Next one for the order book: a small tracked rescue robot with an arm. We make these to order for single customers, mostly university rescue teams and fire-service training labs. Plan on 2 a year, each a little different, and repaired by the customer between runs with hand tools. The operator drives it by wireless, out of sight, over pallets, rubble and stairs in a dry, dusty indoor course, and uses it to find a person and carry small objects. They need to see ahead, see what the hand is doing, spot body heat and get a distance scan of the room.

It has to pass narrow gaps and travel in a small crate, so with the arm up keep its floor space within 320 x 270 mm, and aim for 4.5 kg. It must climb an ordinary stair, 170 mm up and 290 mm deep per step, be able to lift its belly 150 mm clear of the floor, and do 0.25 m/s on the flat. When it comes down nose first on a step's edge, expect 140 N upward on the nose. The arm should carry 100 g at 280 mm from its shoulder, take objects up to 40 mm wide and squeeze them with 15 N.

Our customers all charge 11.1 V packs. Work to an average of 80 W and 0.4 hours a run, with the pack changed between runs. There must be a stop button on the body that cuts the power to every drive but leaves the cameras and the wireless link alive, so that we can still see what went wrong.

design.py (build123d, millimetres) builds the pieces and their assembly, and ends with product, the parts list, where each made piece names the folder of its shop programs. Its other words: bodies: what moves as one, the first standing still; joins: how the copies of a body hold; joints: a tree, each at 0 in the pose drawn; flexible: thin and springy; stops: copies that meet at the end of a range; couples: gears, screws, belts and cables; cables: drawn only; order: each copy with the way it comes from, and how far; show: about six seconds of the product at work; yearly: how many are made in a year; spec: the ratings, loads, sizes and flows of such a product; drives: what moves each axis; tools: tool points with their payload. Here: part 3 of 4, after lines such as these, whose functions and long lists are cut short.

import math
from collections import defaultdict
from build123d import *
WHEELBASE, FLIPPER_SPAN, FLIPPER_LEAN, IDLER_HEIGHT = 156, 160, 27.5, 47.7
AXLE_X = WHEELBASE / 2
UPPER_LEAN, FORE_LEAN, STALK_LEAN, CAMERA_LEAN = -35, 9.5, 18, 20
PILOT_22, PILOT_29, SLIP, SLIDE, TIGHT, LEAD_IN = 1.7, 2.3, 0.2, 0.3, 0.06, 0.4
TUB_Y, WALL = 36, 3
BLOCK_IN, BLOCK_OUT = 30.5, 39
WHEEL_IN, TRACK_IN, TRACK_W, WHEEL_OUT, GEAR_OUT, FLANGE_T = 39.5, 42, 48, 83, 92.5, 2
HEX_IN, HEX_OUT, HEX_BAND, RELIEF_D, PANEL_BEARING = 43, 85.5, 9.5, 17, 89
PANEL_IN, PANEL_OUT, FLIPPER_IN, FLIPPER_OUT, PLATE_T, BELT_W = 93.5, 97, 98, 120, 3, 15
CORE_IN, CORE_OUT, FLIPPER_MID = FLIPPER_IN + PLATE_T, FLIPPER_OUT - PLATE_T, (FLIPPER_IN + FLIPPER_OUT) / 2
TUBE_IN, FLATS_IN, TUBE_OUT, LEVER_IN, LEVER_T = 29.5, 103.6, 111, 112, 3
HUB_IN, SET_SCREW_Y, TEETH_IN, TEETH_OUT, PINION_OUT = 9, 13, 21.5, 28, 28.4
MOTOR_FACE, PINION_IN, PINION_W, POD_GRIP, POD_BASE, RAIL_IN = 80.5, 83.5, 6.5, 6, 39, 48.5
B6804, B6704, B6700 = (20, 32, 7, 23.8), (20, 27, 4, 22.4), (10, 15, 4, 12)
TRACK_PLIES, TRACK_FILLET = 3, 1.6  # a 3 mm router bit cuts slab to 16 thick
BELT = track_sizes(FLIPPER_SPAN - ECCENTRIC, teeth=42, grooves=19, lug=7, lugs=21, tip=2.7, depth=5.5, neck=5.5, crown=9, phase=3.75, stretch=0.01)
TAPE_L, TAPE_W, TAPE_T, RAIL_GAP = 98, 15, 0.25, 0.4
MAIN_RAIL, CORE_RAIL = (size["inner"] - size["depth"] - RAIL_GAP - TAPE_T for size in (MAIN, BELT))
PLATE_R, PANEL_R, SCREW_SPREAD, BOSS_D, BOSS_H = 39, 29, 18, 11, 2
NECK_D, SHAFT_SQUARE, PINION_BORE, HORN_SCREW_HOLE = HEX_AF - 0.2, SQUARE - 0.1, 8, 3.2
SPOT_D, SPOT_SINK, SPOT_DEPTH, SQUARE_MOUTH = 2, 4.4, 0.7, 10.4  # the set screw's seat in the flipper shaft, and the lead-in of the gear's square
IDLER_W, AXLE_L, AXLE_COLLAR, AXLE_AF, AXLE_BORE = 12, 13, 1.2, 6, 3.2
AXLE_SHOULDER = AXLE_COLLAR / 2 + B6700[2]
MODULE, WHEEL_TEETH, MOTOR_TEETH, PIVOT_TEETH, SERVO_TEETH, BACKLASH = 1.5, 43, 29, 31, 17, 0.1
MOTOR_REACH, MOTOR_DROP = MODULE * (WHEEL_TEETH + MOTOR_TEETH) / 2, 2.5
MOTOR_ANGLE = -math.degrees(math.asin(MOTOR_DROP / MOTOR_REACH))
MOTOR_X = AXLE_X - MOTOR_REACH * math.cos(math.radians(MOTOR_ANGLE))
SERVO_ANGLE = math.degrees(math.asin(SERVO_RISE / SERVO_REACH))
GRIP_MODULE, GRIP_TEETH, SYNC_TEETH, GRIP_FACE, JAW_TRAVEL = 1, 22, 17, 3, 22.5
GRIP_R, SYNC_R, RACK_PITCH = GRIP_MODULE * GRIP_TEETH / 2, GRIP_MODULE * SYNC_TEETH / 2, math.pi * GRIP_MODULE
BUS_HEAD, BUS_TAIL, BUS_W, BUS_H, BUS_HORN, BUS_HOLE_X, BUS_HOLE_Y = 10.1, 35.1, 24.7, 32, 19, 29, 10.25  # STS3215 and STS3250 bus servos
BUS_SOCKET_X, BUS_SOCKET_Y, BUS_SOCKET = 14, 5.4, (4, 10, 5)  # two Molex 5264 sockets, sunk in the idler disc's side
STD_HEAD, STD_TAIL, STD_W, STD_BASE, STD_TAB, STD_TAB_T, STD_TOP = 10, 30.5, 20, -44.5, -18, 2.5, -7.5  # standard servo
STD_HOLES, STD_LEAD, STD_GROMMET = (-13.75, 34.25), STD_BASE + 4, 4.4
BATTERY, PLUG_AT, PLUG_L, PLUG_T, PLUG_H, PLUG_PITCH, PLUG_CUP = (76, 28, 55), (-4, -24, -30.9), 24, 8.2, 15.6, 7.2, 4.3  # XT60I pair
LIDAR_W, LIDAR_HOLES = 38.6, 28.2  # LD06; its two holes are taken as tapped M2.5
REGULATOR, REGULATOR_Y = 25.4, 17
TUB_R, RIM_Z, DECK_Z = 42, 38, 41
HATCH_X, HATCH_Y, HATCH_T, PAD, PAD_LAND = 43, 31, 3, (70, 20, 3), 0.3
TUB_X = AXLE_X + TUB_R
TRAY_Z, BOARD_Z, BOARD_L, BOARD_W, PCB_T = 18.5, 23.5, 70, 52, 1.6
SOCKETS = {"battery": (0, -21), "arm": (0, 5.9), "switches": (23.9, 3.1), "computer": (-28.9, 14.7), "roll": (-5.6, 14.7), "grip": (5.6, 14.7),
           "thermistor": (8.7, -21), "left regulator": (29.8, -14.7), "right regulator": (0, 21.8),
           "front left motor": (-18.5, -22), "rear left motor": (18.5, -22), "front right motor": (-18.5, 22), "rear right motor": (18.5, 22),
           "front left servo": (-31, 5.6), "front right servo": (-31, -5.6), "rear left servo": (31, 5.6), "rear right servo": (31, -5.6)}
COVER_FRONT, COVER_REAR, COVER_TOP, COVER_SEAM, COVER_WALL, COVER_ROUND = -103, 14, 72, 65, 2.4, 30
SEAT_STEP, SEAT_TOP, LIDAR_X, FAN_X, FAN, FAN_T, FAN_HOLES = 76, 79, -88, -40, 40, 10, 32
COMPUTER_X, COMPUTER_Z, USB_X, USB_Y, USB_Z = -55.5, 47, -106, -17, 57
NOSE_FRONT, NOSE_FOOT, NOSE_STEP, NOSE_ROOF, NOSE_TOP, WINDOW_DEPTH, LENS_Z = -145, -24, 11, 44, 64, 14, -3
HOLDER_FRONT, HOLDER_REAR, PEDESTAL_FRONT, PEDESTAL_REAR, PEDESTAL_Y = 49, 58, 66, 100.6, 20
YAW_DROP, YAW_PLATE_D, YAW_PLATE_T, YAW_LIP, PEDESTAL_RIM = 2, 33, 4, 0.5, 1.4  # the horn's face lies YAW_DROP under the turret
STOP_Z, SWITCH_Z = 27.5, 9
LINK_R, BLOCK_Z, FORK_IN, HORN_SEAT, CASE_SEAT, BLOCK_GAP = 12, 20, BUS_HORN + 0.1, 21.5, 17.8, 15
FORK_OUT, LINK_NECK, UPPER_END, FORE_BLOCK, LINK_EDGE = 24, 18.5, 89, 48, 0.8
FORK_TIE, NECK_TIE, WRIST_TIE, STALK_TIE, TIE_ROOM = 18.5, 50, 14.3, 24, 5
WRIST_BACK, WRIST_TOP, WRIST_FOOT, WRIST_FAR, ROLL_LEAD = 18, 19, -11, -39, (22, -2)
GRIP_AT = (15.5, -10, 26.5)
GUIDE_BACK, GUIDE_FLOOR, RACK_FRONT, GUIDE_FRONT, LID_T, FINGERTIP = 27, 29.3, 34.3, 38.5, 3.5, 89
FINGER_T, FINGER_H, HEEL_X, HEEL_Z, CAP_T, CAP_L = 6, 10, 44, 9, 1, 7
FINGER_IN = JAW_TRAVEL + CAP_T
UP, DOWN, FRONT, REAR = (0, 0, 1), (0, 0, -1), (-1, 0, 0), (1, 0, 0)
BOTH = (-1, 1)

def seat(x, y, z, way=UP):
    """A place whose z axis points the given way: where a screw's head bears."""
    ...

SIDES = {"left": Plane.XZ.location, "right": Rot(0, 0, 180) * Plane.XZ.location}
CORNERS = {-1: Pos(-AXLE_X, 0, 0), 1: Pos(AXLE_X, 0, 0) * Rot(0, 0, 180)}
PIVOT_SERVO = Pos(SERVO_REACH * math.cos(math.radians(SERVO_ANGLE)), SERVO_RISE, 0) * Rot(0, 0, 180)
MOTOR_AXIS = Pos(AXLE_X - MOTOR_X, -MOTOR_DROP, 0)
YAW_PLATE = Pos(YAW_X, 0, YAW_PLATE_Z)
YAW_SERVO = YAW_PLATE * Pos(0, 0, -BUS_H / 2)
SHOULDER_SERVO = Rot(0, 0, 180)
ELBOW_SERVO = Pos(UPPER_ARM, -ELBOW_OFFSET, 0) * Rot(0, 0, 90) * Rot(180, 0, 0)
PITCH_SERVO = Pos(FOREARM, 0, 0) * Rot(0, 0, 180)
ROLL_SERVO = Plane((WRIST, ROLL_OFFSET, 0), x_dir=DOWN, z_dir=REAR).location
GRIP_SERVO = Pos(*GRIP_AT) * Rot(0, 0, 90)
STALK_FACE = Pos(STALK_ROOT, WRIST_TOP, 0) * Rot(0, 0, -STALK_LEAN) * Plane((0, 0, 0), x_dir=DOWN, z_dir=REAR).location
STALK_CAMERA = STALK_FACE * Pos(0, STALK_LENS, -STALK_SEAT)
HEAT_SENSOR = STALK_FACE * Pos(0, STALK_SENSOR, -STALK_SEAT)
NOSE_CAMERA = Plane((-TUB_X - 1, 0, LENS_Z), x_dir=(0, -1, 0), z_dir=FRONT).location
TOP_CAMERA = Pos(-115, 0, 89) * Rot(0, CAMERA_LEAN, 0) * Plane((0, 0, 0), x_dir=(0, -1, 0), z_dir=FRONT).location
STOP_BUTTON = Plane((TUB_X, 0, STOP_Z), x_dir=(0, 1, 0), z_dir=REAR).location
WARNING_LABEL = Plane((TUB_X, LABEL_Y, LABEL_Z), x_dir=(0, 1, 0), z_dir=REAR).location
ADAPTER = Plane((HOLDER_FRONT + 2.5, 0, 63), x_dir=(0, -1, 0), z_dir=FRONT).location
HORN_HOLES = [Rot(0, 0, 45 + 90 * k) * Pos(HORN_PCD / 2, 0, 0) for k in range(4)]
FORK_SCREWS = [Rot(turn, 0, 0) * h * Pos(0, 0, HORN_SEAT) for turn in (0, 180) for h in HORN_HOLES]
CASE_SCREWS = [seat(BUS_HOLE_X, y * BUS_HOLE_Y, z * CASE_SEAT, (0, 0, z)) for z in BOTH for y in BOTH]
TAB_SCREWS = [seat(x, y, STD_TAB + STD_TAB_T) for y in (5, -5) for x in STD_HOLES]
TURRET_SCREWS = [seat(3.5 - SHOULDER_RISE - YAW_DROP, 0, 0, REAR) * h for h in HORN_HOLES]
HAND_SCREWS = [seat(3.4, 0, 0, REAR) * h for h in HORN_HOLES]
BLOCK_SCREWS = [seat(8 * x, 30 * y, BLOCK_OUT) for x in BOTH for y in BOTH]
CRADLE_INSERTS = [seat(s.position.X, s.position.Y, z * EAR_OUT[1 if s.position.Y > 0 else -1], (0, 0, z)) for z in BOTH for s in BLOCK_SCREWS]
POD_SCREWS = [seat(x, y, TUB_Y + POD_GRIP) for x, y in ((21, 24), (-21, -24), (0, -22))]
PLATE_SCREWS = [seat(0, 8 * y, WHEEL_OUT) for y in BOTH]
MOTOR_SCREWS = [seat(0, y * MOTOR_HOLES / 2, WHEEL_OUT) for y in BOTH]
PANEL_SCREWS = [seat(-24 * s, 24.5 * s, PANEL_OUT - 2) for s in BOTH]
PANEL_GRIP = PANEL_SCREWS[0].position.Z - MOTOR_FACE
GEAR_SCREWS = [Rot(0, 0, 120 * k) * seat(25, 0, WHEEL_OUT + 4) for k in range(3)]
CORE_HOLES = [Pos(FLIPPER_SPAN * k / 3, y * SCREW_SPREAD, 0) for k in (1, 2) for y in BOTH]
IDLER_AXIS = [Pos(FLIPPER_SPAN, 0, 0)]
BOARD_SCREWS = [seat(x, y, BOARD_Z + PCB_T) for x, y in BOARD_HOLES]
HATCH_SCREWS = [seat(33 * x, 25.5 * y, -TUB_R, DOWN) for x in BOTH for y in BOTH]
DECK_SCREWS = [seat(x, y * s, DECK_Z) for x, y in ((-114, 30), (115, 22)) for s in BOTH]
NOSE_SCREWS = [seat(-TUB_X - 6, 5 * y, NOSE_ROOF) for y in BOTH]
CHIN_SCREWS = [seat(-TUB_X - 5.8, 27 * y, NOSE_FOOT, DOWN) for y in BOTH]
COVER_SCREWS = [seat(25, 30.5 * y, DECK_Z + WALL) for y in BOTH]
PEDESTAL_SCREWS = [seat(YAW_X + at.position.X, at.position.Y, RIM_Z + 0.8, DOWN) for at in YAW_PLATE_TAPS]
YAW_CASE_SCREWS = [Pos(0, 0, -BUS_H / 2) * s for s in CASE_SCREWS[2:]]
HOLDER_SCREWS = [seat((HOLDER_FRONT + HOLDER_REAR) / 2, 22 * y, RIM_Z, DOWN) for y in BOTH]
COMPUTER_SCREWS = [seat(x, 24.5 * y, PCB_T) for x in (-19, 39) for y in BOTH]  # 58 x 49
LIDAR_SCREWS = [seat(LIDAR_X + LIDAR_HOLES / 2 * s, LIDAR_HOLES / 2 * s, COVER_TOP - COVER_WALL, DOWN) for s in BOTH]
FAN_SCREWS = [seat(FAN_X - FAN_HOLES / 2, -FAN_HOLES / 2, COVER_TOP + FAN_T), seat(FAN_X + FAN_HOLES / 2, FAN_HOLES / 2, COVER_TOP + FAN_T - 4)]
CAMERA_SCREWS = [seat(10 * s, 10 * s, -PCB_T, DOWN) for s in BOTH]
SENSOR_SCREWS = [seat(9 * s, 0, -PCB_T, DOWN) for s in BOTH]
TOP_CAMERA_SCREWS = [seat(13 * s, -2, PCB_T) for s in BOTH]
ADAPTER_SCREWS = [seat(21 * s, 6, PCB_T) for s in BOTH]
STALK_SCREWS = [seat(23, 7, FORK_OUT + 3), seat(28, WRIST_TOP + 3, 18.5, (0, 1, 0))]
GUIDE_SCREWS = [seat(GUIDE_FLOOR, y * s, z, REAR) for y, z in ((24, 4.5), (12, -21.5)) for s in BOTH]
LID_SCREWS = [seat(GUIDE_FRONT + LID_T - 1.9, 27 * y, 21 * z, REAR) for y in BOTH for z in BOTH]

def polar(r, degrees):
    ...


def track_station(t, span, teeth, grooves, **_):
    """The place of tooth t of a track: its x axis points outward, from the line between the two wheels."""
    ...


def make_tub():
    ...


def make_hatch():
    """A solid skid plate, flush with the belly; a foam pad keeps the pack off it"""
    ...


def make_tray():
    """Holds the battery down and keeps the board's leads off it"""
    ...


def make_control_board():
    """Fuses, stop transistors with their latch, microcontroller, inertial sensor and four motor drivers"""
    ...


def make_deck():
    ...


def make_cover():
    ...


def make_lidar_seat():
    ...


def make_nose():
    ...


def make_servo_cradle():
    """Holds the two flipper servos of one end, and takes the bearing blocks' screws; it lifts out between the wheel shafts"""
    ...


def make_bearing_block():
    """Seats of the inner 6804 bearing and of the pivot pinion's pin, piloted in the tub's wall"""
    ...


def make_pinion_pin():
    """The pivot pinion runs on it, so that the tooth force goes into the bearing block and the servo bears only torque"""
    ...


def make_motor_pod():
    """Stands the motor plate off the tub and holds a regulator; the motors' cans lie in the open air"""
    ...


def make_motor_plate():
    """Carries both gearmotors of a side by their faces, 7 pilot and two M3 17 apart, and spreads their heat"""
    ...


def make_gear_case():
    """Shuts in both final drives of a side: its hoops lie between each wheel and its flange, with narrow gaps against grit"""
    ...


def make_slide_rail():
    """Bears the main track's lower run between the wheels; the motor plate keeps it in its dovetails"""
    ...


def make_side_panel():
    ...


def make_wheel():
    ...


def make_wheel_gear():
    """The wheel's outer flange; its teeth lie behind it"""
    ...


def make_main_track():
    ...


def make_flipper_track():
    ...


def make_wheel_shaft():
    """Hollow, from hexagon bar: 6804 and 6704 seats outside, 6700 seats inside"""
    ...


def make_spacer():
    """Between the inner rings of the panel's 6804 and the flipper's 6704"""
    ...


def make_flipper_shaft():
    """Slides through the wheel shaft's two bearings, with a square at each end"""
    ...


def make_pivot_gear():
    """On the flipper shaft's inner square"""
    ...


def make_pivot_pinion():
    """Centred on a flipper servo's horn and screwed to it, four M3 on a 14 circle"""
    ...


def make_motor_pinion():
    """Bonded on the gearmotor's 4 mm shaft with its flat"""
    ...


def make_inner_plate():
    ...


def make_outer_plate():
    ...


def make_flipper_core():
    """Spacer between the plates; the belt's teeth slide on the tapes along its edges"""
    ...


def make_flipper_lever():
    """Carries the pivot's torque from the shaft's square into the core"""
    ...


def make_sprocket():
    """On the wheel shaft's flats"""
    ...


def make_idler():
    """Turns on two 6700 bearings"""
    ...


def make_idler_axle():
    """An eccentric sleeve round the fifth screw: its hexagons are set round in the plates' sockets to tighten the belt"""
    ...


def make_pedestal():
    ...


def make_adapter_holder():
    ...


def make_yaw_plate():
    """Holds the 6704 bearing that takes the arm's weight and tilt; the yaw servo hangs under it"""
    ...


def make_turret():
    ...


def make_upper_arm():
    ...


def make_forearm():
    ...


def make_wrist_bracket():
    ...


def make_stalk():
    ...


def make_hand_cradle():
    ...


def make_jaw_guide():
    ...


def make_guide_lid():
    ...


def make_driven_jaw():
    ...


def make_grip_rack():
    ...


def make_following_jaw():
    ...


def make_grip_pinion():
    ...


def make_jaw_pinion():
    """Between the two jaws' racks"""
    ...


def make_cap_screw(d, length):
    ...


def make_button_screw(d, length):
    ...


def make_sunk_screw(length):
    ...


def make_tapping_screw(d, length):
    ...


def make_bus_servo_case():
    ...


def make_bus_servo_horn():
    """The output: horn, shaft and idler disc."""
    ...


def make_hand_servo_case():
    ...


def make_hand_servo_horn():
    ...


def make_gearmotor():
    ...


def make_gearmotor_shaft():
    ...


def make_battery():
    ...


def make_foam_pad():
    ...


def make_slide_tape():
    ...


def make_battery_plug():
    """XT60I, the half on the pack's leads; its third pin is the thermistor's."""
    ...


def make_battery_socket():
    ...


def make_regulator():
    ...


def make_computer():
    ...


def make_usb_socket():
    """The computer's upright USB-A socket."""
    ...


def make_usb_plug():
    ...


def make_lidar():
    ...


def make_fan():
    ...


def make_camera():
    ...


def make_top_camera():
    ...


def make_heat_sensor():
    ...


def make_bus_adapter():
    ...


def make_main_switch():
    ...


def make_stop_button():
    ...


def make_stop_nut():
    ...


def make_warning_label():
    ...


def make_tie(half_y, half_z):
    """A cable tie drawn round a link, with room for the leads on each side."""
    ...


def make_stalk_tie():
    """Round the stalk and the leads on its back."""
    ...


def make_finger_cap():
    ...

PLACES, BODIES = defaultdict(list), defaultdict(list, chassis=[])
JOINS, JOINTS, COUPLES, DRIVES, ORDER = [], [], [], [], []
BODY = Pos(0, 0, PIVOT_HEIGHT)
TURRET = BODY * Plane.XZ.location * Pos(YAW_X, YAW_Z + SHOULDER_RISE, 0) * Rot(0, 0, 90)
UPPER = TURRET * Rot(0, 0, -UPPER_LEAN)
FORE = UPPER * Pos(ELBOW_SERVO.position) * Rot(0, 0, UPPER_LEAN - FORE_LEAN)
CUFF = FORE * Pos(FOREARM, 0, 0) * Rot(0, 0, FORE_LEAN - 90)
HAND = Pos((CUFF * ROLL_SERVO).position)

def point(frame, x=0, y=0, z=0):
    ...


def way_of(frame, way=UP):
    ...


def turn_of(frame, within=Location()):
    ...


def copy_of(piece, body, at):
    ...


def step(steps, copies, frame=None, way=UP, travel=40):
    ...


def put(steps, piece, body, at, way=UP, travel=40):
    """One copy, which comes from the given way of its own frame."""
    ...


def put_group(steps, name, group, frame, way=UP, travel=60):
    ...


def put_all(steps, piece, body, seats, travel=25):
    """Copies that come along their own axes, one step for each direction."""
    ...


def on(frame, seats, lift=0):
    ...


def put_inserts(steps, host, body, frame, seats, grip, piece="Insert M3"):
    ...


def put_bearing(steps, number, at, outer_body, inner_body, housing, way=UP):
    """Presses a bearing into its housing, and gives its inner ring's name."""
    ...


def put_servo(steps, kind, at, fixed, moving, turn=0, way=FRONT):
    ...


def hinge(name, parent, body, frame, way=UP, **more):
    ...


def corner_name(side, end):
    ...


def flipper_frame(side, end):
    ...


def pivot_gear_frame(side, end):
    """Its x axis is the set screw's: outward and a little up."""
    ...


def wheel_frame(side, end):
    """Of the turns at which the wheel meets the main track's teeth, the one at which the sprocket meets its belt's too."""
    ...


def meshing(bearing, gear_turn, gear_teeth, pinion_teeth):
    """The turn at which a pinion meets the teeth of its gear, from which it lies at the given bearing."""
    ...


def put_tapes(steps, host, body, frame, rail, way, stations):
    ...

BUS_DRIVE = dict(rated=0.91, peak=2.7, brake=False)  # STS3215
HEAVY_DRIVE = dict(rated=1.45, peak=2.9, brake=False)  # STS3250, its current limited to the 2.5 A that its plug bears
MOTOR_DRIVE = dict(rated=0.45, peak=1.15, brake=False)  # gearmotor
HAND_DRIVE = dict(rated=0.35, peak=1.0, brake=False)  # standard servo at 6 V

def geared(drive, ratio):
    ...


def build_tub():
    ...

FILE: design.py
def build_pivot_drives(side, other):
    """The cradle of one end, with the servo, pinion and gear of both its flippers."""
    frame, steps = BODY * SIDES[side] * CORNERS[-1], []
    cradle = put(steps, "Servo cradle", "chassis", frame)
    put_inserts(steps, cradle, "chassis", frame, CRADLE_INSERTS, 0)
    pair = [(s, end, corner_name(s, end), BODY * SIDES[s] * CORNERS[end]) for s, end in ((side, -1), (other, 1))]
    pinions = {}
    for s, end, name, corner in pair:
        turn = meshing(SERVO_ANGLE, turn_of(pivot_gear_frame(s, end), corner), PIVOT_TEETH, SERVO_TEETH) - turn_of(PIVOT_SERVO)
        servo = put_servo(steps, "Heavy", corner * PIVOT_SERVO, "chassis", f"{name} pinion", turn)
        pinions[name] = corner * PIVOT_SERVO * Rot(0, 0, turn)
        # The flipper's 190 degrees are 346 of the servo's, within the one turn that its encoder knows at power-up
        DRIVES.append({"joint": f"{name} flipper", "by": servo, "speed": 90, **geared(HEAVY_DRIVE, PIVOT_TEETH / SERVO_TEETH)})
    for s, end, name, corner in pair:
        put_all(steps, "Screw M2x6", "chassis", on(corner * PIVOT_SERVO, CASE_SCREWS))
    for s, end, name, corner in pair:
        pinion = put(steps, "Pivot pinion", f"{name} pinion", pinions[name])
        put_all(steps, "Button screw M3x12", f"{name} pinion", on(pinions[name], HORN_HOLES, PINION_OUT))
        wheel = put(steps, "Pivot gear", f"{name} flipper", pivot_gear_frame(s, end))
        hinge(f"{name} flipper", "chassis", f"{name} flipper", corner * Pos(0, 0, TUBE_OUT - 2), (0, 0, end), range=[-FLIPPER_LEAN - 5, 185 - FLIPPER_LEAN])
        hinge(f"{name} pinion", "chassis", f"{name} pinion", pinions[name], (0, 0, end))
        COUPLES.append({"follows": f"{name} pinion", "drive": f"{name} flipper", "ratio": -PIVOT_TEETH / SERVO_TEETH, "between": [pinion, wheel]})
    put_group(ORDER, f"{corner_name(side, -1).split()[0]} pivot drives", steps, BODY, travel=90)


def build_pod(side, regulator):
    """Pod, slide rail and motor plate of one side. Gives each end's gearmotor shaft, and its frame."""
    frame, steps, shafts = BODY * SIDES[side], [], {}
    pod = put(steps, "Motor pod", "chassis", frame)
    put_inserts(steps, pod, "chassis", frame, PLATE_SCREWS, WHEEL_OUT - MOTOR_FACE)
    put_inserts(steps, pod, "chassis", frame, PANEL_SCREWS, PANEL_GRIP, "Insert M2.5")
    put(steps, regulator, "chassis", frame * Pos(0, REGULATOR_Y, TUB_Y), DOWN)
    put_group(ORDER, f"{side} pod", steps, frame)
    put_all(ORDER, "Sunk screw M3x10", "chassis", on(frame, POD_SCREWS), 60)
    steps = []
    rail = put(steps, "Slide rail", "chassis", frame)
    put_tapes(steps, rail, "chassis", frame, MAIN_RAIL, -1, [(RAIL_IN + MOTOR_FACE + z * (TAPE_W + 1)) / 2 for z in BOTH])
    put_group(ORDER, f"{side} rail", steps, frame)
    steps = []
    put(steps, "Motor plate", "chassis", frame)
    for end in BOTH:
        name, corner = corner_name(side, end), frame * CORNERS[end]
        at = corner * MOTOR_AXIS * Pos(0, 0, MOTOR_FACE)
        output = at * Rot(0, 0, meshing(MOTOR_ANGLE, turn_of(wheel_frame(side, end), corner), WHEEL_TEETH, MOTOR_TEETH))
        motor = [copy_of("Gearmotor", "chassis", at), copy_of("Gearmotor shaft", f"{name} motor", output)]
        step(steps, motor, at, DOWN)
        put_all(steps, "Sunk screw M3x8", "chassis", on(corner * MOTOR_AXIS, MOTOR_SCREWS))
        DRIVES.append({"joint": f"{name} wheel", "by": motor, "speed": 395, **geared(MOTOR_DRIVE, WHEEL_TEETH / MOTOR_TEETH)})
        shafts[end] = motor[1], output
    put_group(ORDER, f"{side} motors", steps, frame, travel=80)
    put_all(ORDER, "Sunk screw M3x8", "chassis", on(frame, PLATE_SCREWS))
    return shafts


def build_main_track(side, regulator):
    """Bearing blocks, pod, wheels, track and panel of one side. Each bearing's outer ring is pressed in, and its inner ring slides."""
    frame = BODY * SIDES[side]
    corners = [(corner_name(side, end), frame * CORNERS[end], end) for end in BOTH]
    forward = UP if side == "left" else DOWN
    wheels, pinions = {}, {}
    for name, corner, _ in corners:
        steps = []
        housing = put(steps, "Bearing block", "chassis", corner)
        put_bearing(steps, 6804, corner * Pos(0, 0, BLOCK_OUT - B6804[2]), "chassis", f"{name} wheel", housing)
        JOINS.append([put(steps, "Pinion pin", "chassis", corner * PIVOT_SERVO, DOWN), housing, "press"])
        put_group(ORDER, f"{name} block", steps, corner)
        put_all(ORDER, "Sunk screw M3x14", "chassis", on(corner, BLOCK_SCREWS))
    motors = build_pod(side, regulator)
    for name, corner, end in corners:
        steps, body, at = [], f"{name} wheel", wheel_frame(side, end)
        shaft = put(steps, "Wheel shaft", body, at)
        for z, way in ((TUBE_IN, DOWN), (TUBE_OUT - B6700[2], UP)):
            put_bearing(steps, 6700, at * Pos(0, 0, z), body, f"{name} flipper", shaft, way)
        wheels[name] = put(steps, "Wheel", body, at, DOWN, 60)
        put_group(ORDER, body, steps, corner, travel=70)
        motor, output = motors[end]
        pinions[name] = put(ORDER, "Motor pinion", f"{name} motor", output * Pos(0, 0, PINION_IN - MOTOR_FACE))
        JOINS.append([pinions[name], motor, "glue"])  # the flat drives; a weak retaining compound lets it be drawn off
        hinge(body, "chassis", body, corner * Pos(0, 0, BLOCK_OUT), forward)
        hinge(f"{name} motor", "chassis", f"{name} motor", output, forward)
    put(ORDER, "Gear case", "chassis", frame)
    steps = []
    plies = [put(steps, "Main track", "chassis", frame * Pos(0, 0, TRACK_IN + k * TRACK_W / TRACK_PLIES)) for k in range(TRACK_PLIES)]
    JOINS.extend([*pair, "glue"] for pair in zip(plies[1:], plies))
    put_group(ORDER, f"{side} track", steps, frame, travel=80)  # stretched on, and it circulates
    steps = []
    panel = put(steps, "Side panel", "chassis", frame)
    for name, corner, end in corners:
        wheel_gear = put(ORDER, "Wheel gear", f"{name} wheel", wheel_frame(side, end))
        put_all(ORDER, "Tapping screw 2.9x13", f"{name} wheel", on(wheel_frame(side, end), GEAR_SCREWS))
        put_bearing(steps, 6804, corner * Pos(0, 0, PANEL_BEARING), "chassis", f"{name} wheel", panel, DOWN)
        COUPLES.append({"follows": f"{name} motor", "drive": f"{name} wheel", "ratio": -WHEEL_TEETH / MOTOR_TEETH, "between": [pinions[name], wheel_gear]})
    put_group(ORDER, f"{side} panel", steps, frame)
    put_all(ORDER, "Screw M2.5x20", "chassis", on(frame, PANEL_SCREWS))
    for ply in plies:
        COUPLES.insert(0, {"follows": f"rear {side} wheel", "drive": f"front {side} wheel", "between": [wheels[f"rear {side}"], wheels[f"front {side}"]], "belt": ply})

def build_flipper(side, end):
    """Its belt is changed and tightened under the outer plate; with the set screw loose, the whole flipper slides off."""
    name, frame = corner_name(side, end), flipper_frame(side, end)
    body, holes = f"{name} flipper", CORE_HOLES + IDLER_AXIS
    middle, tip = frame * Pos(BELT["span"] / 2, 0, 0), frame * Pos(BELT["span"], 0, FLIPPER_MID)
    put(ORDER, "Spacer", f"{name} wheel", frame)
    steps = []
    plate = put(steps, "Purple inner plate" if name == "front right" else "Inner plate", body, frame)
    put_bearing(steps, 6704, frame * Pos(0, 0, CORE_IN + BOSS_H - B6704[2]), body, f"{name} wheel", plate)
    put_all(steps, "Nut M3", body, [at * Rot(180, 0, 0) for at in on(frame, holes, FLIPPER_IN + 3.2)])
    put_group(ORDER, f"{name} inner plate", steps, frame)
    sprocket = put(ORDER, "Sprocket", f"{name} wheel", wheel_frame(side, end))
    steps = []
    core = put(steps, "Flipper core", body, frame)
    for way in BOTH:
        put_tapes(steps, core, body, middle, CORE_RAIL, way, [FLIPPER_MID])
    put_group(ORDER, f"{name} core", steps, frame)
    steps = []
    idler = put(steps, "Idler", f"{name} idler", tip * Rot(0, 0, turn_of(track_station(BELT["phase"], **BELT))))
    put_bearing(steps, 6700, tip * Pos(0, 0, -AXLE_SHOULDER), f"{name} idler", body, idler, DOWN)
    put(steps, "Idler axle", body, tip)
    put_bearing(steps, 6700, tip * Pos(0, 0, AXLE_COLLAR / 2), f"{name} idler", body, idler)
    put_group(ORDER, f"{name} idler", steps, frame)
    belt = put(ORDER, "Flipper track", body, middle * Pos(0, 0, FLIPPER_MID - BELT_W / 2))  # stretched on, and it circulates
    put(ORDER, "Flipper shaft", body, pivot_gear_frame(side, end), travel=120)
    put_all(ORDER, "Set screw M4x5", body, [pivot_gear_frame(side, end) * seat(SHAFT_SQUARE / 2 + 5 - SPOT_DEPTH, 0, SET_SCREW_Y, REAR)], 60)
    put(ORDER, "Flipper lever", body, frame * Pos(0, 0, LEVER_IN))
    put(ORDER, "Washer M4", body, frame * Pos(0, 0, LEVER_IN + LEVER_T))
    put(ORDER, "Button screw M4x8", body, frame * Pos(0, 0, LEVER_IN + LEVER_T + 0.8))
    put(ORDER, "Outer plate", body, frame)
    put_all(ORDER, "Button screw M3x20", body, on(frame, holes, FLIPPER_OUT - 2))
    hinge(f"{name} idler", body, f"{name} idler", tip, UP if side == "left" else DOWN)
    COUPLES.append({"follows": f"{name} idler", "drive": f"{name} wheel", "between": [idler, sprocket], "belt": belt})


def build_electrics():
    JOINS.append([put(ORDER, "Main switch", "chassis", BODY * Plane((TUB_X, 0, SWITCH_Z), x_dir=(0, 1, 0), z_dir=REAR).location), "Tub-1", "snap"])
    put(ORDER, "Stop button", "chassis", BODY * STOP_BUTTON)
    put(ORDER, "Stop button nut", "chassis", BODY * STOP_BUTTON * Pos(0, 0, -WALL), DOWN, 19)
    JOINS.append([put(ORDER, "Warning label", "chassis", BODY * WARNING_LABEL), "Tub-1", "glue"])
    put(ORDER, "Tray", "chassis", BODY)
    put(ORDER, "Control board", "chassis", BODY * Pos(0, 0, BOARD_Z))
    put_all(ORDER, "Screw M3x10", "chassis", on(BODY, BOARD_SCREWS))
    put(ORDER, "Battery", "chassis", BODY * Pos(0, 0, TRAY_Z - BATTERY[2]), DOWN, 70)
    step(ORDER, [copy_of(half, "chassis", BODY * Pos(*PLUG_AT)) for half in ("Battery plug", "Battery socket")], BODY, DOWN)
    steps = []
    hatch = put(steps, "Hatch", "chassis", BODY)
    JOINS.append([put(steps, "Foam pad", "chassis", BODY * Pos(0, 0, HATCH_T + PAD_LAND - TUB_R)), hatch, "glue"])
    put_group(ORDER, "hatch", steps, BODY, DOWN)
    put_all(ORDER, "Sunk screw M3x8", "chassis", on(BODY, HATCH_SCREWS))
    steps = []
    put(steps, "Nose", "chassis", BODY)
    put(steps, "Camera", "chassis", BODY * NOSE_CAMERA, DOWN)
    put_all(steps, "Tapping screw 2.2x6.5", "chassis", on(BODY * NOSE_CAMERA, CAMERA_SCREWS))
    put_group(ORDER, "nose", steps, BODY, FRONT)
    put_all(ORDER, "Sunk screw M3x10", "chassis", on(BODY, NOSE_SCREWS))
    put_all(ORDER, "Sunk screw M3x8", "chassis", on(BODY, CHIN_SCREWS))


def build_deck():
    steps, computer = [], BODY * Pos(COMPUTER_X, 0, COMPUTER_Z)
    usb = BODY * Pos(USB_X, USB_Y, USB_Z)
    deck = put(steps, "Deck", "chassis", BODY)
    put_inserts(steps, deck, "chassis", computer, COMPUTER_SCREWS, PCB_T, "Insert M2.5")
    step(steps, [copy_of("Computer", "chassis", computer), copy_of("USB socket", "chassis", usb)], BODY)
    JOINS.append(["USB socket-1", "Computer-1", "solder"])
    put_all(steps, "Screw M2.5x6", "chassis", on(computer, COMPUTER_SCREWS))

    put(steps, "Pedestal", "chassis", BODY)
    group = []
    plate = put(group, "Yaw plate", "chassis", BODY * YAW_PLATE)
    ring = put_bearing(group, 6704, BODY * YAW_PLATE * Pos(0, 0, YAW_LIP), "chassis", "turret", plate)
    servo = put_servo(group, "Bus", BODY * YAW_SERVO, "chassis", "turret", way=DOWN)
    JOINS.append([ring, servo[1], "glue"])  # retaining compound
    put_all(group, "Screw M2x6", "chassis", on(BODY * YAW_PLATE, YAW_CASE_SCREWS))
    put_group(steps, "yaw drive", group, BODY)
    put_all(steps, "Sunk screw M3x40", "chassis", on(BODY, PEDESTAL_SCREWS), 50)
    hinge("yaw", "chassis", "turret", BODY * YAW_SERVO, range=[-135, 135])
    DRIVES.append({"joint": "yaw", "by": servo, "speed": 90, **BUS_DRIVE})

    group = []
    put_inserts(group, put(group, "Adapter holder", "chassis", BODY), "chassis", BODY, HOLDER_SCREWS, WALL)
    put(group, "Bus adapter", "chassis", BODY * ADAPTER)
    put_all(group, "Tapping screw 2.2x6.5", "chassis", on(BODY * ADAPTER, ADAPTER_SCREWS))
    put_group(steps, "adapter", group, BODY, FRONT, 25)
    put_all(steps, "Sunk screw M3x8", "chassis", on(BODY, HOLDER_SCREWS))

    put_group(ORDER, "deck", steps, BODY, travel=80)
    put_all(ORDER, "Sunk screw M3x8", "chassis", on(BODY, DECK_SCREWS), 15)
    JOINS.append([put(ORDER, "USB plug", "chassis", usb, FRONT), "USB socket-1", "press"])  # held by the socket's springs


def build_cover():
    """It goes on last, over the arm's plugs: it slides under the deck's hooks, and comes off with two screws."""
    steps = []
    cover = put(steps, "Cover", "chassis", BODY)
    put_inserts(steps, cover, "chassis", BODY, [Pos(s.position.X, s.position.Y, COVER_TOP) for s in FAN_SCREWS], 0)
    put(steps, "Fan", "chassis", BODY * Pos(FAN_X, 0, COVER_TOP))
    put(steps, "Screw M3x14", "chassis", BODY * FAN_SCREWS[0])
    put(steps, "Screw M3x10", "chassis", BODY * FAN_SCREWS[1])
    put(steps, "Lidar seat", "chassis", BODY)
    put(steps, "Lidar", "chassis", BODY * Pos(LIDAR_X, 0, SEAT_TOP))
    put_all(steps, "Screw M2.5x16", "chassis", on(BODY, LIDAR_SCREWS))
    put(steps, "Top camera", "chassis", BODY * TOP_CAMERA)
    put_all(steps, "Tapping screw 2.2x6.5", "chassis", on(BODY * TOP_CAMERA, TOP_CAMERA_SCREWS))
    ORDER.extend([{"group": "cover", "steps": steps}, {"put": ["@cover"], "path": [[5, 0, 5], [0, 0, 60]]}])
    put_all(ORDER, "Sunk screw M3x10", "chassis", on(BODY, COVER_SCREWS))


def build_link(piece, body, frame, servo_at, joint, moving, next_frame, limits, speed):
    """A forked link with the next joint's servo in it, pushed over the horns of the joint before."""
    steps, at = [], frame * servo_at
    put(steps, piece, body, frame)
    servo = put_servo(steps, "Bus", at, body, moving, turn_of(next_frame, at))
    put_all(steps, "Screw M2x6", body, on(at, CASE_SCREWS))
    put_group(ORDER, body, steps, frame, REAR)
    put_all(ORDER, "Screw M3x5", body, on(frame, FORK_SCREWS))
    hinge(joint, body, moving, next_frame, DOWN, range=limits)
    DRIVES.append({"joint": joint, "by": servo, "speed": speed, **BUS_DRIVE})


def build_arm():
    put(ORDER, "Turret", "turret", TURRET, REAR)
    put_all(ORDER, "Button screw M3x6", "turret", on(TURRET, TURRET_SCREWS), 40)
    servo = put_servo(ORDER, "Heavy", TURRET * SHOULDER_SERVO, "turret", "upper arm", -UPPER_LEAN)
    put_all(ORDER, "Screw M2x6", "turret", on(TURRET * SHOULDER_SERVO, CASE_SCREWS))
    hinge("shoulder", "turret", "upper arm", UPPER, DOWN, range=[-90 - UPPER_LEAN, 90 - UPPER_LEAN])
    DRIVES.append({"joint": "shoulder", "by": servo, "speed": 60, **HEAVY_DRIVE})
    build_link("Upper arm", "upper arm", UPPER, ELBOW_SERVO, "elbow", "forearm", FORE, [-55, 135], 90)
    build_link("Forearm", "forearm", FORE, PITCH_SERVO, "wrist pitch", "wrist", CUFF, [FORE_LEAN - 180, FORE_LEAN], 120)

    steps = []
    put(steps, "Wrist bracket", "wrist", CUFF)
    servo = put_servo(steps, "Hand", CUFF * ROLL_SERVO, "wrist", "hand", way=UP)
    put_all(steps, "Tapping screw 2.9x9.5", "wrist", on(CUFF * ROLL_SERVO, TAB_SCREWS))
    put_group(ORDER, "wrist", steps, CUFF, REAR)
    put_all(ORDER, "Screw M3x5", "wrist", on(CUFF, FORK_SCREWS))
    hinge("wrist roll", "wrist", "hand", HAND, REAR, range=[-90, 90])
    DRIVES.append({"joint": "wrist roll", "by": servo, "speed": 120, **HAND_DRIVE})

    steps = []
    put(steps, "Stalk", "wrist", CUFF)
    for piece, at, seats in (("Camera", STALK_CAMERA, CAMERA_SCREWS), ("Heat sensor", HEAT_SENSOR, SENSOR_SCREWS)):
        put(steps, piece, "wrist", CUFF * at, DOWN)
        put_all(steps, "Tapping screw 2.2x6.5", "wrist", on(CUFF * at, seats))
    put_group(ORDER, "stalk", steps, CUFF, (0, 1, 0))
    put_all(ORDER, "Tapping screw 2.9x9.5", "wrist", on(CUFF, STALK_SCREWS))


GRIP_TURN = math.degrees(JAW_TRAVEL / GRIP_R)


def build_gripper():
    put(ORDER, "Hand cradle", "hand", HAND, REAR)
    put_all(ORDER, "Button screw M3x6", "hand", on(HAND, HAND_SCREWS), 40)
    servo = put_servo(ORDER, "Hand", HAND * GRIP_SERVO, "hand", "grip pinion", way=(0, -1, 0))
    put_all(ORDER, "Tapping screw 2.9x9.5", "hand", on(HAND * GRIP_SERVO, TAB_SCREWS[:2]), 15)
    top = HAND * Pos(*GRIP_AT)
    pinion = put(ORDER, "Grip pinion", "grip pinion", top, travel=10)
    put_all(ORDER, "Button screw M3x6", "grip pinion", on(top, HORN_HOLES, GRIP_FACE), 10)
    put(ORDER, "Jaw guide", "hand", HAND, REAR)
    put_all(ORDER, "Tapping screw 2.2x9.5", "hand", on(HAND, GUIDE_SCREWS))
    middle = HAND * Plane.YZ.offset(GUIDE_FLOOR + SLIDE).location
    idler = put(ORDER, "Jaw pinion", "jaw pinion", middle)
    frames = {"right jaw": HAND, "left jaw": HAND * Rot(180, 0, 0)}
    steps = []
    jaws = {"right jaw": put(steps, "Driven jaw", "right jaw", HAND), "left jaw": put(ORDER, "Following jaw", "left jaw", frames["left jaw"], REAR)}
    toothed = put(steps, "Grip rack", "right jaw", HAND * Pos(0, 0, GRIP_AT[2]))
    JOINS.append([toothed, jaws["right jaw"], "glue"])
    put_group(ORDER, "driven jaw", steps, HAND, REAR)
    put(ORDER, "Guide lid", "hand", HAND, REAR, 60)
    put_all(ORDER, "Tapping screw 2.2x6.5", "hand", on(HAND, LID_SCREWS))
    hinge("grip", "hand", "grip pinion", top, DOWN, range=[0, GRIP_TURN])
    hinge("jaw pinion", "hand", "jaw pinion", middle)
    for body, frame in frames.items():
        cap = put(ORDER, "Finger cap", body, frame * Pos(FINGERTIP, FINGER_IN + FINGER_T / 2, 0), REAR)
        JOINS.append([cap, jaws[body], "glue"])
        JOINTS.append({"name": body, "type": "slide", "on": "hand", "moves": body, "at": point(frame, RACK_FRONT, 12, 12),
                       "axis": way_of(frame, (0, -1, 0)), "range": [0, JAW_TRAVEL]})
    COUPLES.extend([
        {"follows": "right jaw", "drive": "grip", "ratio": math.radians(GRIP_R), "between": [toothed, pinion]},
        {"follows": "jaw pinion", "drive": "right jaw", "ratio": math.degrees(1 / SYNC_R), "between": [idler, jaws["right jaw"]]},
        {"follows": "left jaw", "drive": "jaw pinion", "ratio": math.radians(SYNC_R), "between": [jaws["left jaw"], idler]}])
    DRIVES.append({"joint": "grip", "by": servo, "speed": 80, **HAND_DRIVE})


build_tub()
build_pivot_drives("left", "right")
build_pivot_drives("right", "left")
for track_side, supply in (("left", "Regulator 5 V"), ("right", "Regulator 6 V")):
    build_main_track(track_side, supply)
    for track_end in BOTH:
        build_flipper(track_side, track_end)
build_electrics()
build_deck()
build_arm()
build_gripper()
build_cover()
for tie, link, host, tie_at in (("Fork tie", "upper arm", "Upper arm-1", UPPER * Pos(FORK_TIE, 0, 0)), ("Neck tie", "upper arm", "Upper arm-1", UPPER * Pos(NECK_TIE, 0, 0)),
                                ("Fork tie", "forearm", "Forearm-1", FORE * Pos(FORK_TIE, 0, 0)), ("Stalk tie", "wrist", "Stalk-1", CUFF * STALK_FACE * Pos(0, STALK_TIE, 0)),
                                ("Fork tie", "wrist", "Wrist bracket-1", CUFF * Pos(WRIST_TIE, 0, 0) * Rot(180, 0, 0))):
    JOINS.append([copy_of(tie, link, tie_at), host, "tie"])
    ORDER.append({"put": [JOINS[-1][0]], "in_place": "tied"})

# ---------------------------------------------------------------- wiring
CABLES = []
FRAMES = {"chassis": BODY, "turret": TURRET, "upper arm": UPPER, "forearm": FORE, "wrist": CUFF, "hand": HAND}
SUPPLY_COLOURS = ("red rubber", "black rubber")
BUS_COLOURS, HAND_COLOURS = ("red rubber", "white rubber", "black rubber"), ("brown rubber", "red rubber", "orange rubber")
MOTOR_COLOURS = (*BUS_COLOURS, "green rubber", "blue rubber", "yellow rubber")


def route(*runs):
    """From runs of (body, point, point, ...), each in its body's frame: body, place and heading at every point."""
    stops = [(run[0], (FRAMES[run[0]] * Pos(*p)).position) for run in runs for p in run[1:]]
    legs = [(b[1] - a[1]).normalized() for a, b in zip(stops, stops[1:])]
    return [(body, at, (a + b).normalized()) for (body, at), a, b in zip(stops, legs[:1] + legs, legs + legs[-1:])]


def lay(d, finish, stops):
    CABLES.append({"d": d, "finish": finish, "through": [[body, [round(v, 2) for v in at], [round(v, 3) for v in way]] for body, at, way in stops]})


def cable(d, finish, *runs):
    lay(d, finish, route(*runs))


def inside(d, finish, *points):
    cable(d, finish, ("chassis", *points))


def twisted(colours, d, *runs, lay_length=32, tails=None):
    """Wires twisted along each link, and running free across each joint. tails: each wire's own points, from its terminal to the twist."""
    stops, fine, radius = route(*runs), [], 0.52 * d / math.sin(math.pi / len(colours))
    for (body, a, u), (following, b, v) in zip(stops, stops[1:]):
        reach = (b - a).length
        count = max(round(4 * reach / lay_length), 1) if body == following else 1
        curve = Edge.make_bezier(a, a + u * reach / 3, b - v * reach / 3, b)
        fine += [(body, curve @ (k / count), curve % (k / count), min(360 * reach / count / lay_length, 110)) for k in range(count)]
    fine.append((*stops[-1], 0))
    for k, colour in enumerate(colours):
        wire, out = [], Plane((0, 0, 0), z_dir=fine[0][2]).x_dir.rotate(Axis((0, 0, 0), fine[0][2]), 360 * k / len(colours))
        for body, at, way, turn in fine:
            out = (out - way * out.dot(way)).normalized()
            wire.append((body, at + out * radius, (way + way.cross(out) * 2 * math.pi * radius / lay_length).normalized()))
            out = out.rotate(Axis((0, 0, 0), way), turn)
        lay(d, colour, route(("chassis", *tails[colour], runs[0][1]))[:-1] + wire if tails else wire)


def lead(colours, *points):
    twisted(colours, 1.1, ("chassis", *points), lay_length=60)


def socket(name):
    """Down into a socket of the control board."""
    return [(*SOCKETS[name], BOARD_Z + 5.5), (*SOCKETS[name], BOARD_Z + PCB_T)]


def bus_plug(servo, y):
    """Into one of a bus servo's two sockets."""
    return [point(servo, BUS_SOCKET_X, y * BUS_SOCKET_Y, depth - BUS_H / 2) for depth in (-1, BUS_SOCKET[2])]


def header(x):
    """Down onto the computer's pin header."""
    return [(x, 24.5, COMPUTER_Z + 14), (x, 24.5, COMPUTER_Z + 10)]


def hub(y):
    """Out of a socket of the arm's bus hub."""
    return [(HOLDER_FRONT - 5, y, 57.5), (HOLDER_FRONT - 11, y, 58.5)]


def wire_supply():
    """From the pack to its plug behind the hatch and straight up to the fuses; the switches carry only fused or limited currents"""
    (px, py, pz), cups, bend = PLUG_AT, PLUG_L / 2 + PLUG_CUP, 10.5
    x, y = SOCKETS["battery"]

    def pack_end(z):
        return [(px - cups - dx, py + bend - dy, z) for dy, dx in (polar(bend, turn) for turn in (87, 60, 30, 0))]

    def board_end(z, lanes):
        return [(px + cups + dx, lane, z + bend - dz) for (dz, dx), lane in zip((polar(bend, 40 * k) for k in range(5)), lanes)]

    plus, minus = pz + PLUG_PITCH / 2, pz - PLUG_PITCH / 2
    for d, finish, z in ((3.4, "red rubber", plus), (3.4, "black rubber", minus), (1.1, "yellow rubber", pz)):
        inside(d, finish, *pack_end(z))
    inside(3.4, "red rubber", *board_end(plus, (py, -23, -21, -20.5, -20.5)), (4, -20.5, -3.5), (x - PLUG_PITCH / 2, y, 8), (x - PLUG_PITCH / 2, y, BOARD_Z))
    inside(3.4, "black rubber", *board_end(minus, (py, -24.5, -25.5, -26.5, -26.5)), (6.5, -25.5, -8), (x + PLUG_PITCH / 2, -23, 4), (x + PLUG_PITCH / 2, y, 15),
           (x + PLUG_PITCH / 2, y, BOARD_Z))
    inside(1.1, "yellow rubber", (px + cups, py, pz), (17, -21, -29), (18, -18.5, -22), (11, -17.5, -12), (8.7, -17.5, 4), (*SOCKETS["thermistor"], 16),
           (*SOCKETS["thermistor"], BOARD_Z))
    # Through the tunnel between the rear pivot gears: the rocker's first pole feeds the logic, its second lies in series with the stop button
    lugs, low, high = TUB_X - 17, SWITCH_Z - 3.5, SWITCH_Z + 3.5
    tails = {finish: [(lugs, y, z), (96, y, z - 1)] for finish, y, z in (("red rubber", -3.5, low), ("orange rubber", 3.5, low), ("blue rubber", -3.5, high))}
    tails["yellow rubber"] = [(TUB_X - 20, -2.5, STOP_Z), (95, -2.5, STOP_Z - 2), (93, -1, 18), (92.5, 0, 8)]
    inside(1.3, "yellow rubber", (lugs, 3.5, high), (96, 3.5, 14.5), (93.5, 3, 21), (96, 2.5, STOP_Z - 1), (TUB_X - 20, 2.5, STOP_Z))
    twisted(list(tails), 1.3, ("chassis", (87, 0, 2), (AXLE_X, 0, 0), (54, 0, -1), (44, 8, -4), (39, 19, -10), (26, 20, -15), (12, 22, -14.5), (3, 28, -6), (2, 29.5, 8),
                               (6.5, 29.5, 20), (6.5, 29.5, 29), (11, 24, 35.5), (19, 10, 35.5), *socket("switches")), lay_length=90, tails=tails)


def wire_body():
    """Leads inside the body but for the loops at the nose and the top camera's lead"""
    encoder = MOTOR_X - 10.5
    for side, s, supply in (("left", 1, SUPPLY_COLOURS), ("right", -1, 2 * (*SUPPLY_COLOURS, "orange rubber"))):
        def way(*points):
            return [(s * x, s * y, z) for x, y, z in points]

        first, second = (corner_name(side, end) for end in BOTH)
        upper, lower = (SIDES[side] * CORNERS[end] * PIVOT_SERVO for end in BOTH)
        lead(MOTOR_COLOURS, *way((-encoder, -20.5, -MOTOR_DROP), (-8.5, -22.5, -1), (-7.5, -28, 6), (-11.5, -29.5, 17), (-12, -29.5, 29), (-15.5, -26, 34)),
             *socket(f"{first} motor"))
        lead(MOTOR_COLOURS, *way((encoder, -20.5, MOTOR_DROP), (9, -22.5, 4), (8.5, -28, 11), (12, -29.5, 19), (12, -29.5, 28), (15.5, -26, 33)), *socket(f"{second} motor"))
        lead(BUS_COLOURS, *bus_plug(upper, -1)[::-1], *way((-60, 23, 29.5), (-47, 22.5, 34), (-38, 15, 35), (-33, 8.5, 34)), *socket(f"{first} servo"))
        lead(BUS_COLOURS, *bus_plug(lower, -1)[::-1], *way((60, 23, -25), (47, 22.5, -11), (39, 20.5, 1), (31, 20, 8), (22, 22, 13), (18, 29, 18), (17.5, 30, 30), (20, 23, 36),
                                                           (28, 12, 35.5)), *socket(f"{second} servo"))
        across = [(8, -27, 31), (13, -19, 33), (24, -15, 34)] if side == "left" else [(0, 28, 30), (0, 24.5, 33)]
        lead(supply, *way((2.5 + 2.5 * s, -TUB_Y - 1, 22.5), (2.5 + 2.5 * s, -31.5, 24)), *across, *socket(f"{side} regulator"))
    # Computer: its supply under the board and round its front edge, the link to the control board, fan, lidar and cameras
    for finish, x, y in zip(SUPPLY_COLOURS, (-4, 0), (-17, -13)):
        inside(2.2, finish, (x, -TUB_Y - 1, 22.5), (x, -31, 24.5), (x - 1, -26, 32), (x / 2 - 6, y - 6, 41), (-18, y - 2, 44), (-98, y, 44), (-109, y - 3, 44),
               (-111, y - 10, 48), (-104, -25, 52), (-97, y / 2 - 18, COMPUTER_Z + PCB_T))
    inside(2, "grey rubber", *socket("computer")[::-1], (-24, 16, 35), (-14, 19, 35.5), (-8, 20, 42), (-8, 21, 55), (-15, 23, 64), *header(-23))
    lead(SUPPLY_COLOURS, (FAN_X, 13, COVER_TOP), (FAN_X, 14, 67), (FAN_X + 2, 21, 64), *header(-36))
    lead(BUS_COLOURS, (-90, LIDAR_W / 2, 85), (-85, 22.5, 85), (-79, 22.5, 78), (-77, 22.5, 68), (-70, 24, 65), *header(-65))
    inside(3.6, "light blue rubber", point(TOP_CAMERA, 10, -6.7, 3.3), point(TOP_CAMERA, 17, -6.7, 3.6), (-115, -23, 85), (-105, -23, 86), (-87, -22.5, 83),
           (-79, -22.5, 75), (-79, -22.5, 62), (-81, -24.5, COMPUTER_Z + 5))
    inside(3.4, "black rubber", (USB_X - 33, USB_Y, USB_Z), (-144, -16.5, 57.5), (-151, -11, 64), (-139, -3, 71), (-123, 4, 63), (-110, 0, 52), (-107, -5, 38), (-105, -4, 2),
           (-110, 0, LENS_Z - 7), (3.6 - TUB_X, 0, LENS_Z - 8.5))
    twisted(("red rubber", "#18a080 rubber", "black rubber"), 2,
            ("chassis", *socket("arm")[::-1], (0.5, 5.5, 41), (6, 1.5, 47), (13, -3, 47.5), (19, -7, 54), (17, -7, 63), (23, -4, 70), (36, -1, 68.5), (HOLDER_FRONT - 2.5, 0, 67.5)),
            lay_length=60)
    twisted(BUS_COLOURS, 1.5, ("chassis", *hub(6), (33, 8, 53), (37, 12, 46), (47, 14, 44.5), (57, 15, 44.5), (63, 22, 44), (71, 27, 43.5), (78, 21, 43), (78, 13, 41.1),
                               (78, 8, 41.2), bus_plug(YAW_SERVO, 1)[1]), lay_length=60)


def wire_arm():
    """Each lead has a loop at the arm's foot that is long enough for the whole of yaw and shoulder."""
    near, far = FORK_OUT + TIE_ROOM / 2, -FORK_OUT - TIE_ROOM / 2
    # Shoulder servo, elbow servo
    twisted(BUS_COLOURS, 1.5, ("chassis", *hub(18), (24, 14, 70), (14, 8, 92), (12, 6, 110), (24, 11, 111)),
            ("turret", (-17, 23, -23), (-16, 11, -25), *bus_plug(SHOULDER_SERVO, -1)))
    twisted(BUS_COLOURS, 1.5, ("chassis", *hub(-18), (28, -15, 73), (16, -10, 77), (12, -13, 92), (22, -22, 102)), ("turret", (-16, 24, 27)),
            ("upper arm", (-6, 6, 28), (7, -1, near), (FORK_TIE, -4, near), (36, -6, 21.5), (NECK_TIE, -5, 21.5), (58, -7, 24), (64, -14, 23.5), *bus_plug(ELBOW_SERVO, -1)))
    # Heat sensor
    twisted(BUS_COLOURS, 1.5, ("chassis", *header(-28)[::-1], (-24, 17, 63.5), (-9, 5, 62), (1, -8, 50), (12, -11, 47), (20, -13, 53), (16, -13, 66), (8, -8, 78),
                               (7, -11, 92), (19, -20, 107)), ("turret", (-12, 22, 30)),
            ("upper arm", (-5, 1, 29), (6, -8, 28), (FORK_TIE, -8.5, near), (36, -12, 22.5), (NECK_TIE, -8.5, 21), (59, -17, 28)),
            ("forearm", (-4, 4, 30.5), (FORK_TIE, 2, near), (38, -2, 25), (57, -3, 23), (73, -6, 26)),
            ("wrist", (8, 2, 28), (10, 15, 29), (12, 27, 22), (25, 38, 7), (36.5, 45, 2), (39, 61, 7), (45, 84, 5), (45, 101, 5), (51, 102, 3), (54.3, 100.8, 2)))
    # Pitch servo, with its spare length looped behind the stalk
    twisted(BUS_COLOURS, 1.5, ("chassis", *hub(-6), (30, -8, 62), (25, -12, 74), (13, -10, 84), (10, 2, 93), (20, 16, 97)), ("turret", (-20, 26, -30)),
            ("upper arm", (-6, 6, -29), (7, -2, far), (FORK_TIE, -4, far), (36, -5, -21.5), (NECK_TIE, -5, -21.5), (62, -8, -25), (78, -19, -32)),
            ("forearm", (6, 9, -29.5), (FORK_TIE, 7, far), (40, 3, -25), (70, 4, -25)),
            ("wrist", (4, 10, -28), (11, 29, -27), (20, 37.5, -27), (34, 42, -27), (38, 31, -27), (22, 24, -30), (9, 10, -32)),
            ("forearm", (81, -5, -30), (76, -5.4, -24), *bus_plug(PITCH_SERVO, 1)))
    # Roll and grip servos
    for name, apart, start in (("roll", 0, [("wrist", point(ROLL_SERVO, -STD_HEAD - 1, 0, STD_LEAD), (22, 0.5, 13.5), (*ROLL_LEAD, 19), (*ROLL_LEAD, FORK_OUT + 2), (26, -7, 31))]),
                                ("grip", 3, [("hand", point(GRIP_SERVO, -STD_HEAD - 2.5, 0, STD_LEAD), (14.5, -28, -16), (5, -33, -27)),
                                             ("wrist", (42, -26, 37), (29, -16, 41), (19, -6, 42), (15, -4, 35), (22, -9, 30))])):
        twisted(HAND_COLOURS, 1.2, *start, ("wrist", (33 - apart, -16, 29), (36 - apart, -31, 27)),
                ("forearm", (50, -31 + apart, 26), (44, -6, 27), (40 - apart, 9, 24), (FORK_TIE, 9.5 - apart, near), (-6, 12 - apart, 35)),
                ("upper arm", (NECK_TIE, -1 + apart, 21.5), (36, -1 + apart, 21.5), (FORK_TIE, apart, near), (4, 8 + apart, 28)), ("turret", (-10 + apart, 28, 23)),
                ("chassis", (22, -12 + apart, 96), (22 + apart, -11, 80), (26 + apart, 2, 76), (28 + apart, 16, 84), (28 + apart, 30, 79), (27 + apart, 32, 58), (25 + apart, 22, 49),
                 (21, 7 + apart, 47), (12, 5 + apart, 47), (SOCKETS[name][0] / 2 + 2, 11, 45), (*SOCKETS[name], 38), *socket(name)), lay_length=90)
    cable(4.4, "#18a080 rubber", ("wrist", (31.5, -16, 29), (34.5, -31, 27)))
    # Stalk camera
    cable(3, "black rubber", ("wrist", (41.8, 60.3, -2), (37.6, 45, -3), (27, 38, -10), (13, 33, -19), (3, 21, -23), (-3, 8, -28)),
          ("forearm", (70, -1, -24), (40, -4, -25), (FORK_TIE, -3, far), (8, 2, -27.5)),
          ("upper arm", (87, 8, -25), (84, 23, -24), (73, 21, -24), (62, 8, -23), (NECK_TIE, 3, -21.5), (36, 3, -21.5), (FORK_TIE, 6, far), (12, 14, -27)),
          ("chassis", (32, 18, 102), (18, 14, 84), (16, 25, 70), (35, 33, 73), (45, 31, 63), (38, 27, 50), (30, 17, 54), (20, 12.5, 51), (11, 12, 47.5),
           (2, 11, 52), (-6, 4, 59), (-14, 0, 59), (-18, 0, COMPUTER_Z + 5)))


wire_supply()
wire_body()
wire_arm()


def placed(piece, shape):
    return [at * shape for at in PLACES[piece]]


def tapped(d, pitch, seats, z0, z1):
    return [{"male": False, "d": d, "pitch": pitch, "from": point(s, z=z0), "to": point(s, z=z1)} for s in seats]


def tracks(turn):
    return {f"front {side} wheel": turn for side in SIDES}


BLACK, WHITE, RED, OLIVE = "#1c1c20 plastic", "white plastic", "#c0141c plastic", "#5c6030 plastic"
BUS_SERVO = "bus servo STS3215 12 V 2.9 N m, 1:345, magnetic encoder"
HEAVY_SERVO = "bus servo STS3250 12 V 4.9 N m, 1:345, steel gears, magnetic encoder"
HAND_SERVO = "standard servo MG996R 6 V 1.0 N m with metal disc horn"
GEARMOTOR = "DC gear motor 25 mm 12 V 75:1, 106 rpm, 0.45 N m rated, 1.25 N m stall, Hall encoder"
BATTERY_PLUG = "XT60I connector pair with signal pin, 30 A, 60 A peak"
COMPUTER = "single-board computer 85 x 56 with 5 GHz wireless, 5 V 8 W"
CASE_THREADS = tapped(2, 0.4, CASE_SCREWS, BUS_H / 2 - CASE_SEAT, -7.5)
HORN_THREADS = tapped(3, 0.5, FORK_SCREWS, BUS_HORN - HORN_SEAT, BUS_H / 2 + 0.1 - HORN_SEAT)

if __name__ == "__main__":
    assembly = Compound(children=[
        *placed("Tub", make_tub()),  # Tub
        *placed("Hatch", make_hatch()),  # Hatch
        *placed("Tray", make_tray()),  # Tray
        *placed("Control board", make_control_board()),  # Control board
        *placed("Deck", make_deck()),  # Deck
        *placed("Cover", make_cover()),  # Cover
        *placed("Lidar seat", make_lidar_seat()),  # Lidar seat
        *placed("Nose", make_nose()),  # Nose
        *placed("Servo cradle", make_servo_cradle()),  # Servo cradle
        *placed("Bearing block", make_bearing_block()),  # Bearing block
        *placed("Pinion pin", make_pinion_pin()),  # Pinion pin
        *placed("Motor pod", make_motor_pod()),  # Motor pod
        *placed("Motor plate", make_motor_plate()),  # Motor plate

        *placed("Gear case", make_gear_case()),  # Gear case
        *placed("Slide rail", make_slide_rail()),  # Slide rail
        *placed("Side panel", make_side_panel()),  # Side panel
        *placed("Wheel", make_wheel()),  # Wheel
        *placed("Wheel gear", make_wheel_gear()),  # Wheel gear
        *placed("Main track", make_main_track()),  # Main track
        *placed("Flipper track", make_flipper_track()),  # Flipper track
        *placed("Wheel shaft", make_wheel_shaft()),  # Wheel shaft
        *placed("Spacer", make_spacer()),  # Spacer
        *placed("Flipper shaft", make_flipper_shaft()),  # Flipper shaft
        *placed("Pivot gear", make_pivot_gear()),  # Pivot gear
        *placed("Pivot pinion", make_pivot_pinion()),  # Pivot pinion
        *placed("Motor pinion", make_motor_pinion()),  # Motor pinion
        *placed("Inner plate", make_inner_plate()),  # Inner plate
        *placed("Purple inner plate", make_inner_plate()),  # Purple inner plate
        *placed("Outer plate", make_outer_plate()),  # Outer plate
        *placed("Flipper core", make_flipper_core()),  # Flipper core
        *placed("Flipper lever", make_flipper_lever()),  # Flipper lever
        *placed("Sprocket", make_sprocket()),  # Sprocket
        *placed("Idler", make_idler()),  # Idler
        *placed("Idler axle", make_idler_axle()),  # Idler axle
        *placed("Pedestal", make_pedestal()),  # Pedestal
        *placed("Adapter holder", make_adapter_holder()),  # Adapter holder
        *placed("Yaw plate", make_yaw_plate()),  # Yaw plate
        *placed("Turret", make_turret()),  # Turret
        *placed("Upper arm", make_upper_arm()),  # Upper arm
        *placed("Forearm", make_forearm()),  # Forearm
        *placed("Wrist bracket", make_wrist_bracket()),  # Wrist bracket
        *placed("Stalk", make_stalk()),  # Stalk
        *placed("Hand cradle", make_hand_cradle()),  # Hand cradle
        *placed("Jaw guide", make_jaw_guide()),  # Jaw guide
        *placed("Guide lid", make_guide_lid()),  # Guide lid
        *placed("Driven jaw", make_driven_jaw()),  # Driven jaw
        *placed("Following jaw", make_following_jaw()),  # Following jaw
        *placed("Grip rack", make_grip_rack()),  # Grip rack
        *placed("Grip pinion", make_grip_pinion()),  # Grip pinion
        *placed("Jaw pinion", make_jaw_pinion()),  # Jaw pinion
        *placed("Bus servo case", make_bus_servo_case()),  # Bus servo case
        *placed("Bus servo horn", make_bus_servo_horn()),  # Bus servo horn
        *placed("Heavy servo case", make_bus_servo_case()),  # Heavy servo case
        *placed("Heavy servo horn", make_bus_servo_horn()),  # Heavy servo horn
        *placed("Hand servo case", make_hand_servo_case()),  # Hand servo case
        *placed("Hand servo horn", make_hand_servo_horn()),  # Hand servo horn
        *placed("Gearmotor", make_gearmotor()),  # Gearmotor
        *placed("Gearmotor shaft", make_gearmotor_shaft()),  # Gearmotor shaft
        *placed("Battery", make_battery()),  # Battery
        *placed("Foam pad", make_foam_pad()),  # Foam pad
        *placed("Slide tape", make_slide_tape()),  # Slide tape
        *placed("Battery plug", make_battery_plug()),  # Battery plug
        *placed("Battery socket", make_battery_socket()),  # Battery socket
        *placed("Regulator 5 V", make_regulator()),  # Regulator 5 V
        *placed("Regulator 6 V", make_regulator()),  # Regulator 6 V
        *placed("Computer", make_computer()),  # Computer
        *placed("USB socket", make_usb_socket()),  # USB socket
        *placed("USB plug", make_usb_plug()),  # USB plug
        *placed("Lidar", make_lidar()),  # Lidar
        *placed("Fan", make_fan()),  # Fan
        *placed("Camera", make_camera()),  # Camera
        *placed("Top camera", make_top_camera()),  # Top camera
        *placed("Heat sensor", make_heat_sensor()),  # Heat sensor
        *placed("Bus adapter", make_bus_adapter()),  # Bus adapter
        *placed("Main switch", make_main_switch()),  # Main switch
        *placed("Stop button", make_stop_button()),  # Stop button
        *placed("Stop button nut", make_stop_nut()),  # Stop button nut
        *placed("Warning label", make_warning_label()),  # Warning label
        *placed("Fork tie", make_tie(LINK_R, FORK_OUT)),  # Fork tie
        *placed("Neck tie", make_tie(LINK_R, LINK_NECK)),  # Neck tie
        *placed("Stalk tie", make_stalk_tie()),  # Stalk tie
        *placed("Finger cap", make_finger_cap()),  # Finger cap
        *placed("Screw M2x6", make_cap_screw(2, 6)),  # Screw M2x6
        *placed("Screw M2.5x6", make_cap_screw(2.5, 6)),  # Screw M2.5x6
        *placed("Screw M2.5x16", make_cap_screw(2.5, 16)),  # Screw M2.5x16
        *placed("Screw M2.5x20", make_cap_screw(2.5, 20)),  # Screw M2.5x20
        *placed("Screw M3x5", make_cap_screw(3, 5)),  # Screw M3x5
        *placed("Screw M3x10", make_cap_screw(3, 10)),  # Screw M3x10
        *placed("Screw M3x14", make_cap_screw(3, 14)),  # Screw M3x14
        *placed("Button screw M3x6", make_button_screw(3, 6)),  # Button screw M3x6
        *placed("Button screw M3x12", make_button_screw(3, 12)),  # Button screw M3x12
        *placed("Button screw M3x20", make_button_screw(3, 20)),  # Button screw M3x20
        *placed("Button screw M4x8", make_button_screw(4, 8)),  # Button screw M4x8
        *placed("Sunk screw M3x8", make_sunk_screw(8)),  # Sunk screw M3x8
        *placed("Sunk screw M3x10", make_sunk_screw(10)),  # Sunk screw M3x10
        *placed("Sunk screw M3x14", make_sunk_screw(14)),  # Sunk screw M3x14
        *placed("Sunk screw M3x40", make_sunk_screw(40)),  # Sunk screw M3x40
        *placed("Tapping screw 2.2x6.5", make_tapping_screw(2.2, 6.5)),  # Tapping screw 2.2x6.5
        *placed("Tapping screw 2.2x9.5", make_tapping_screw(2.2, 9.5)),  # Tapping screw 2.2x9.5
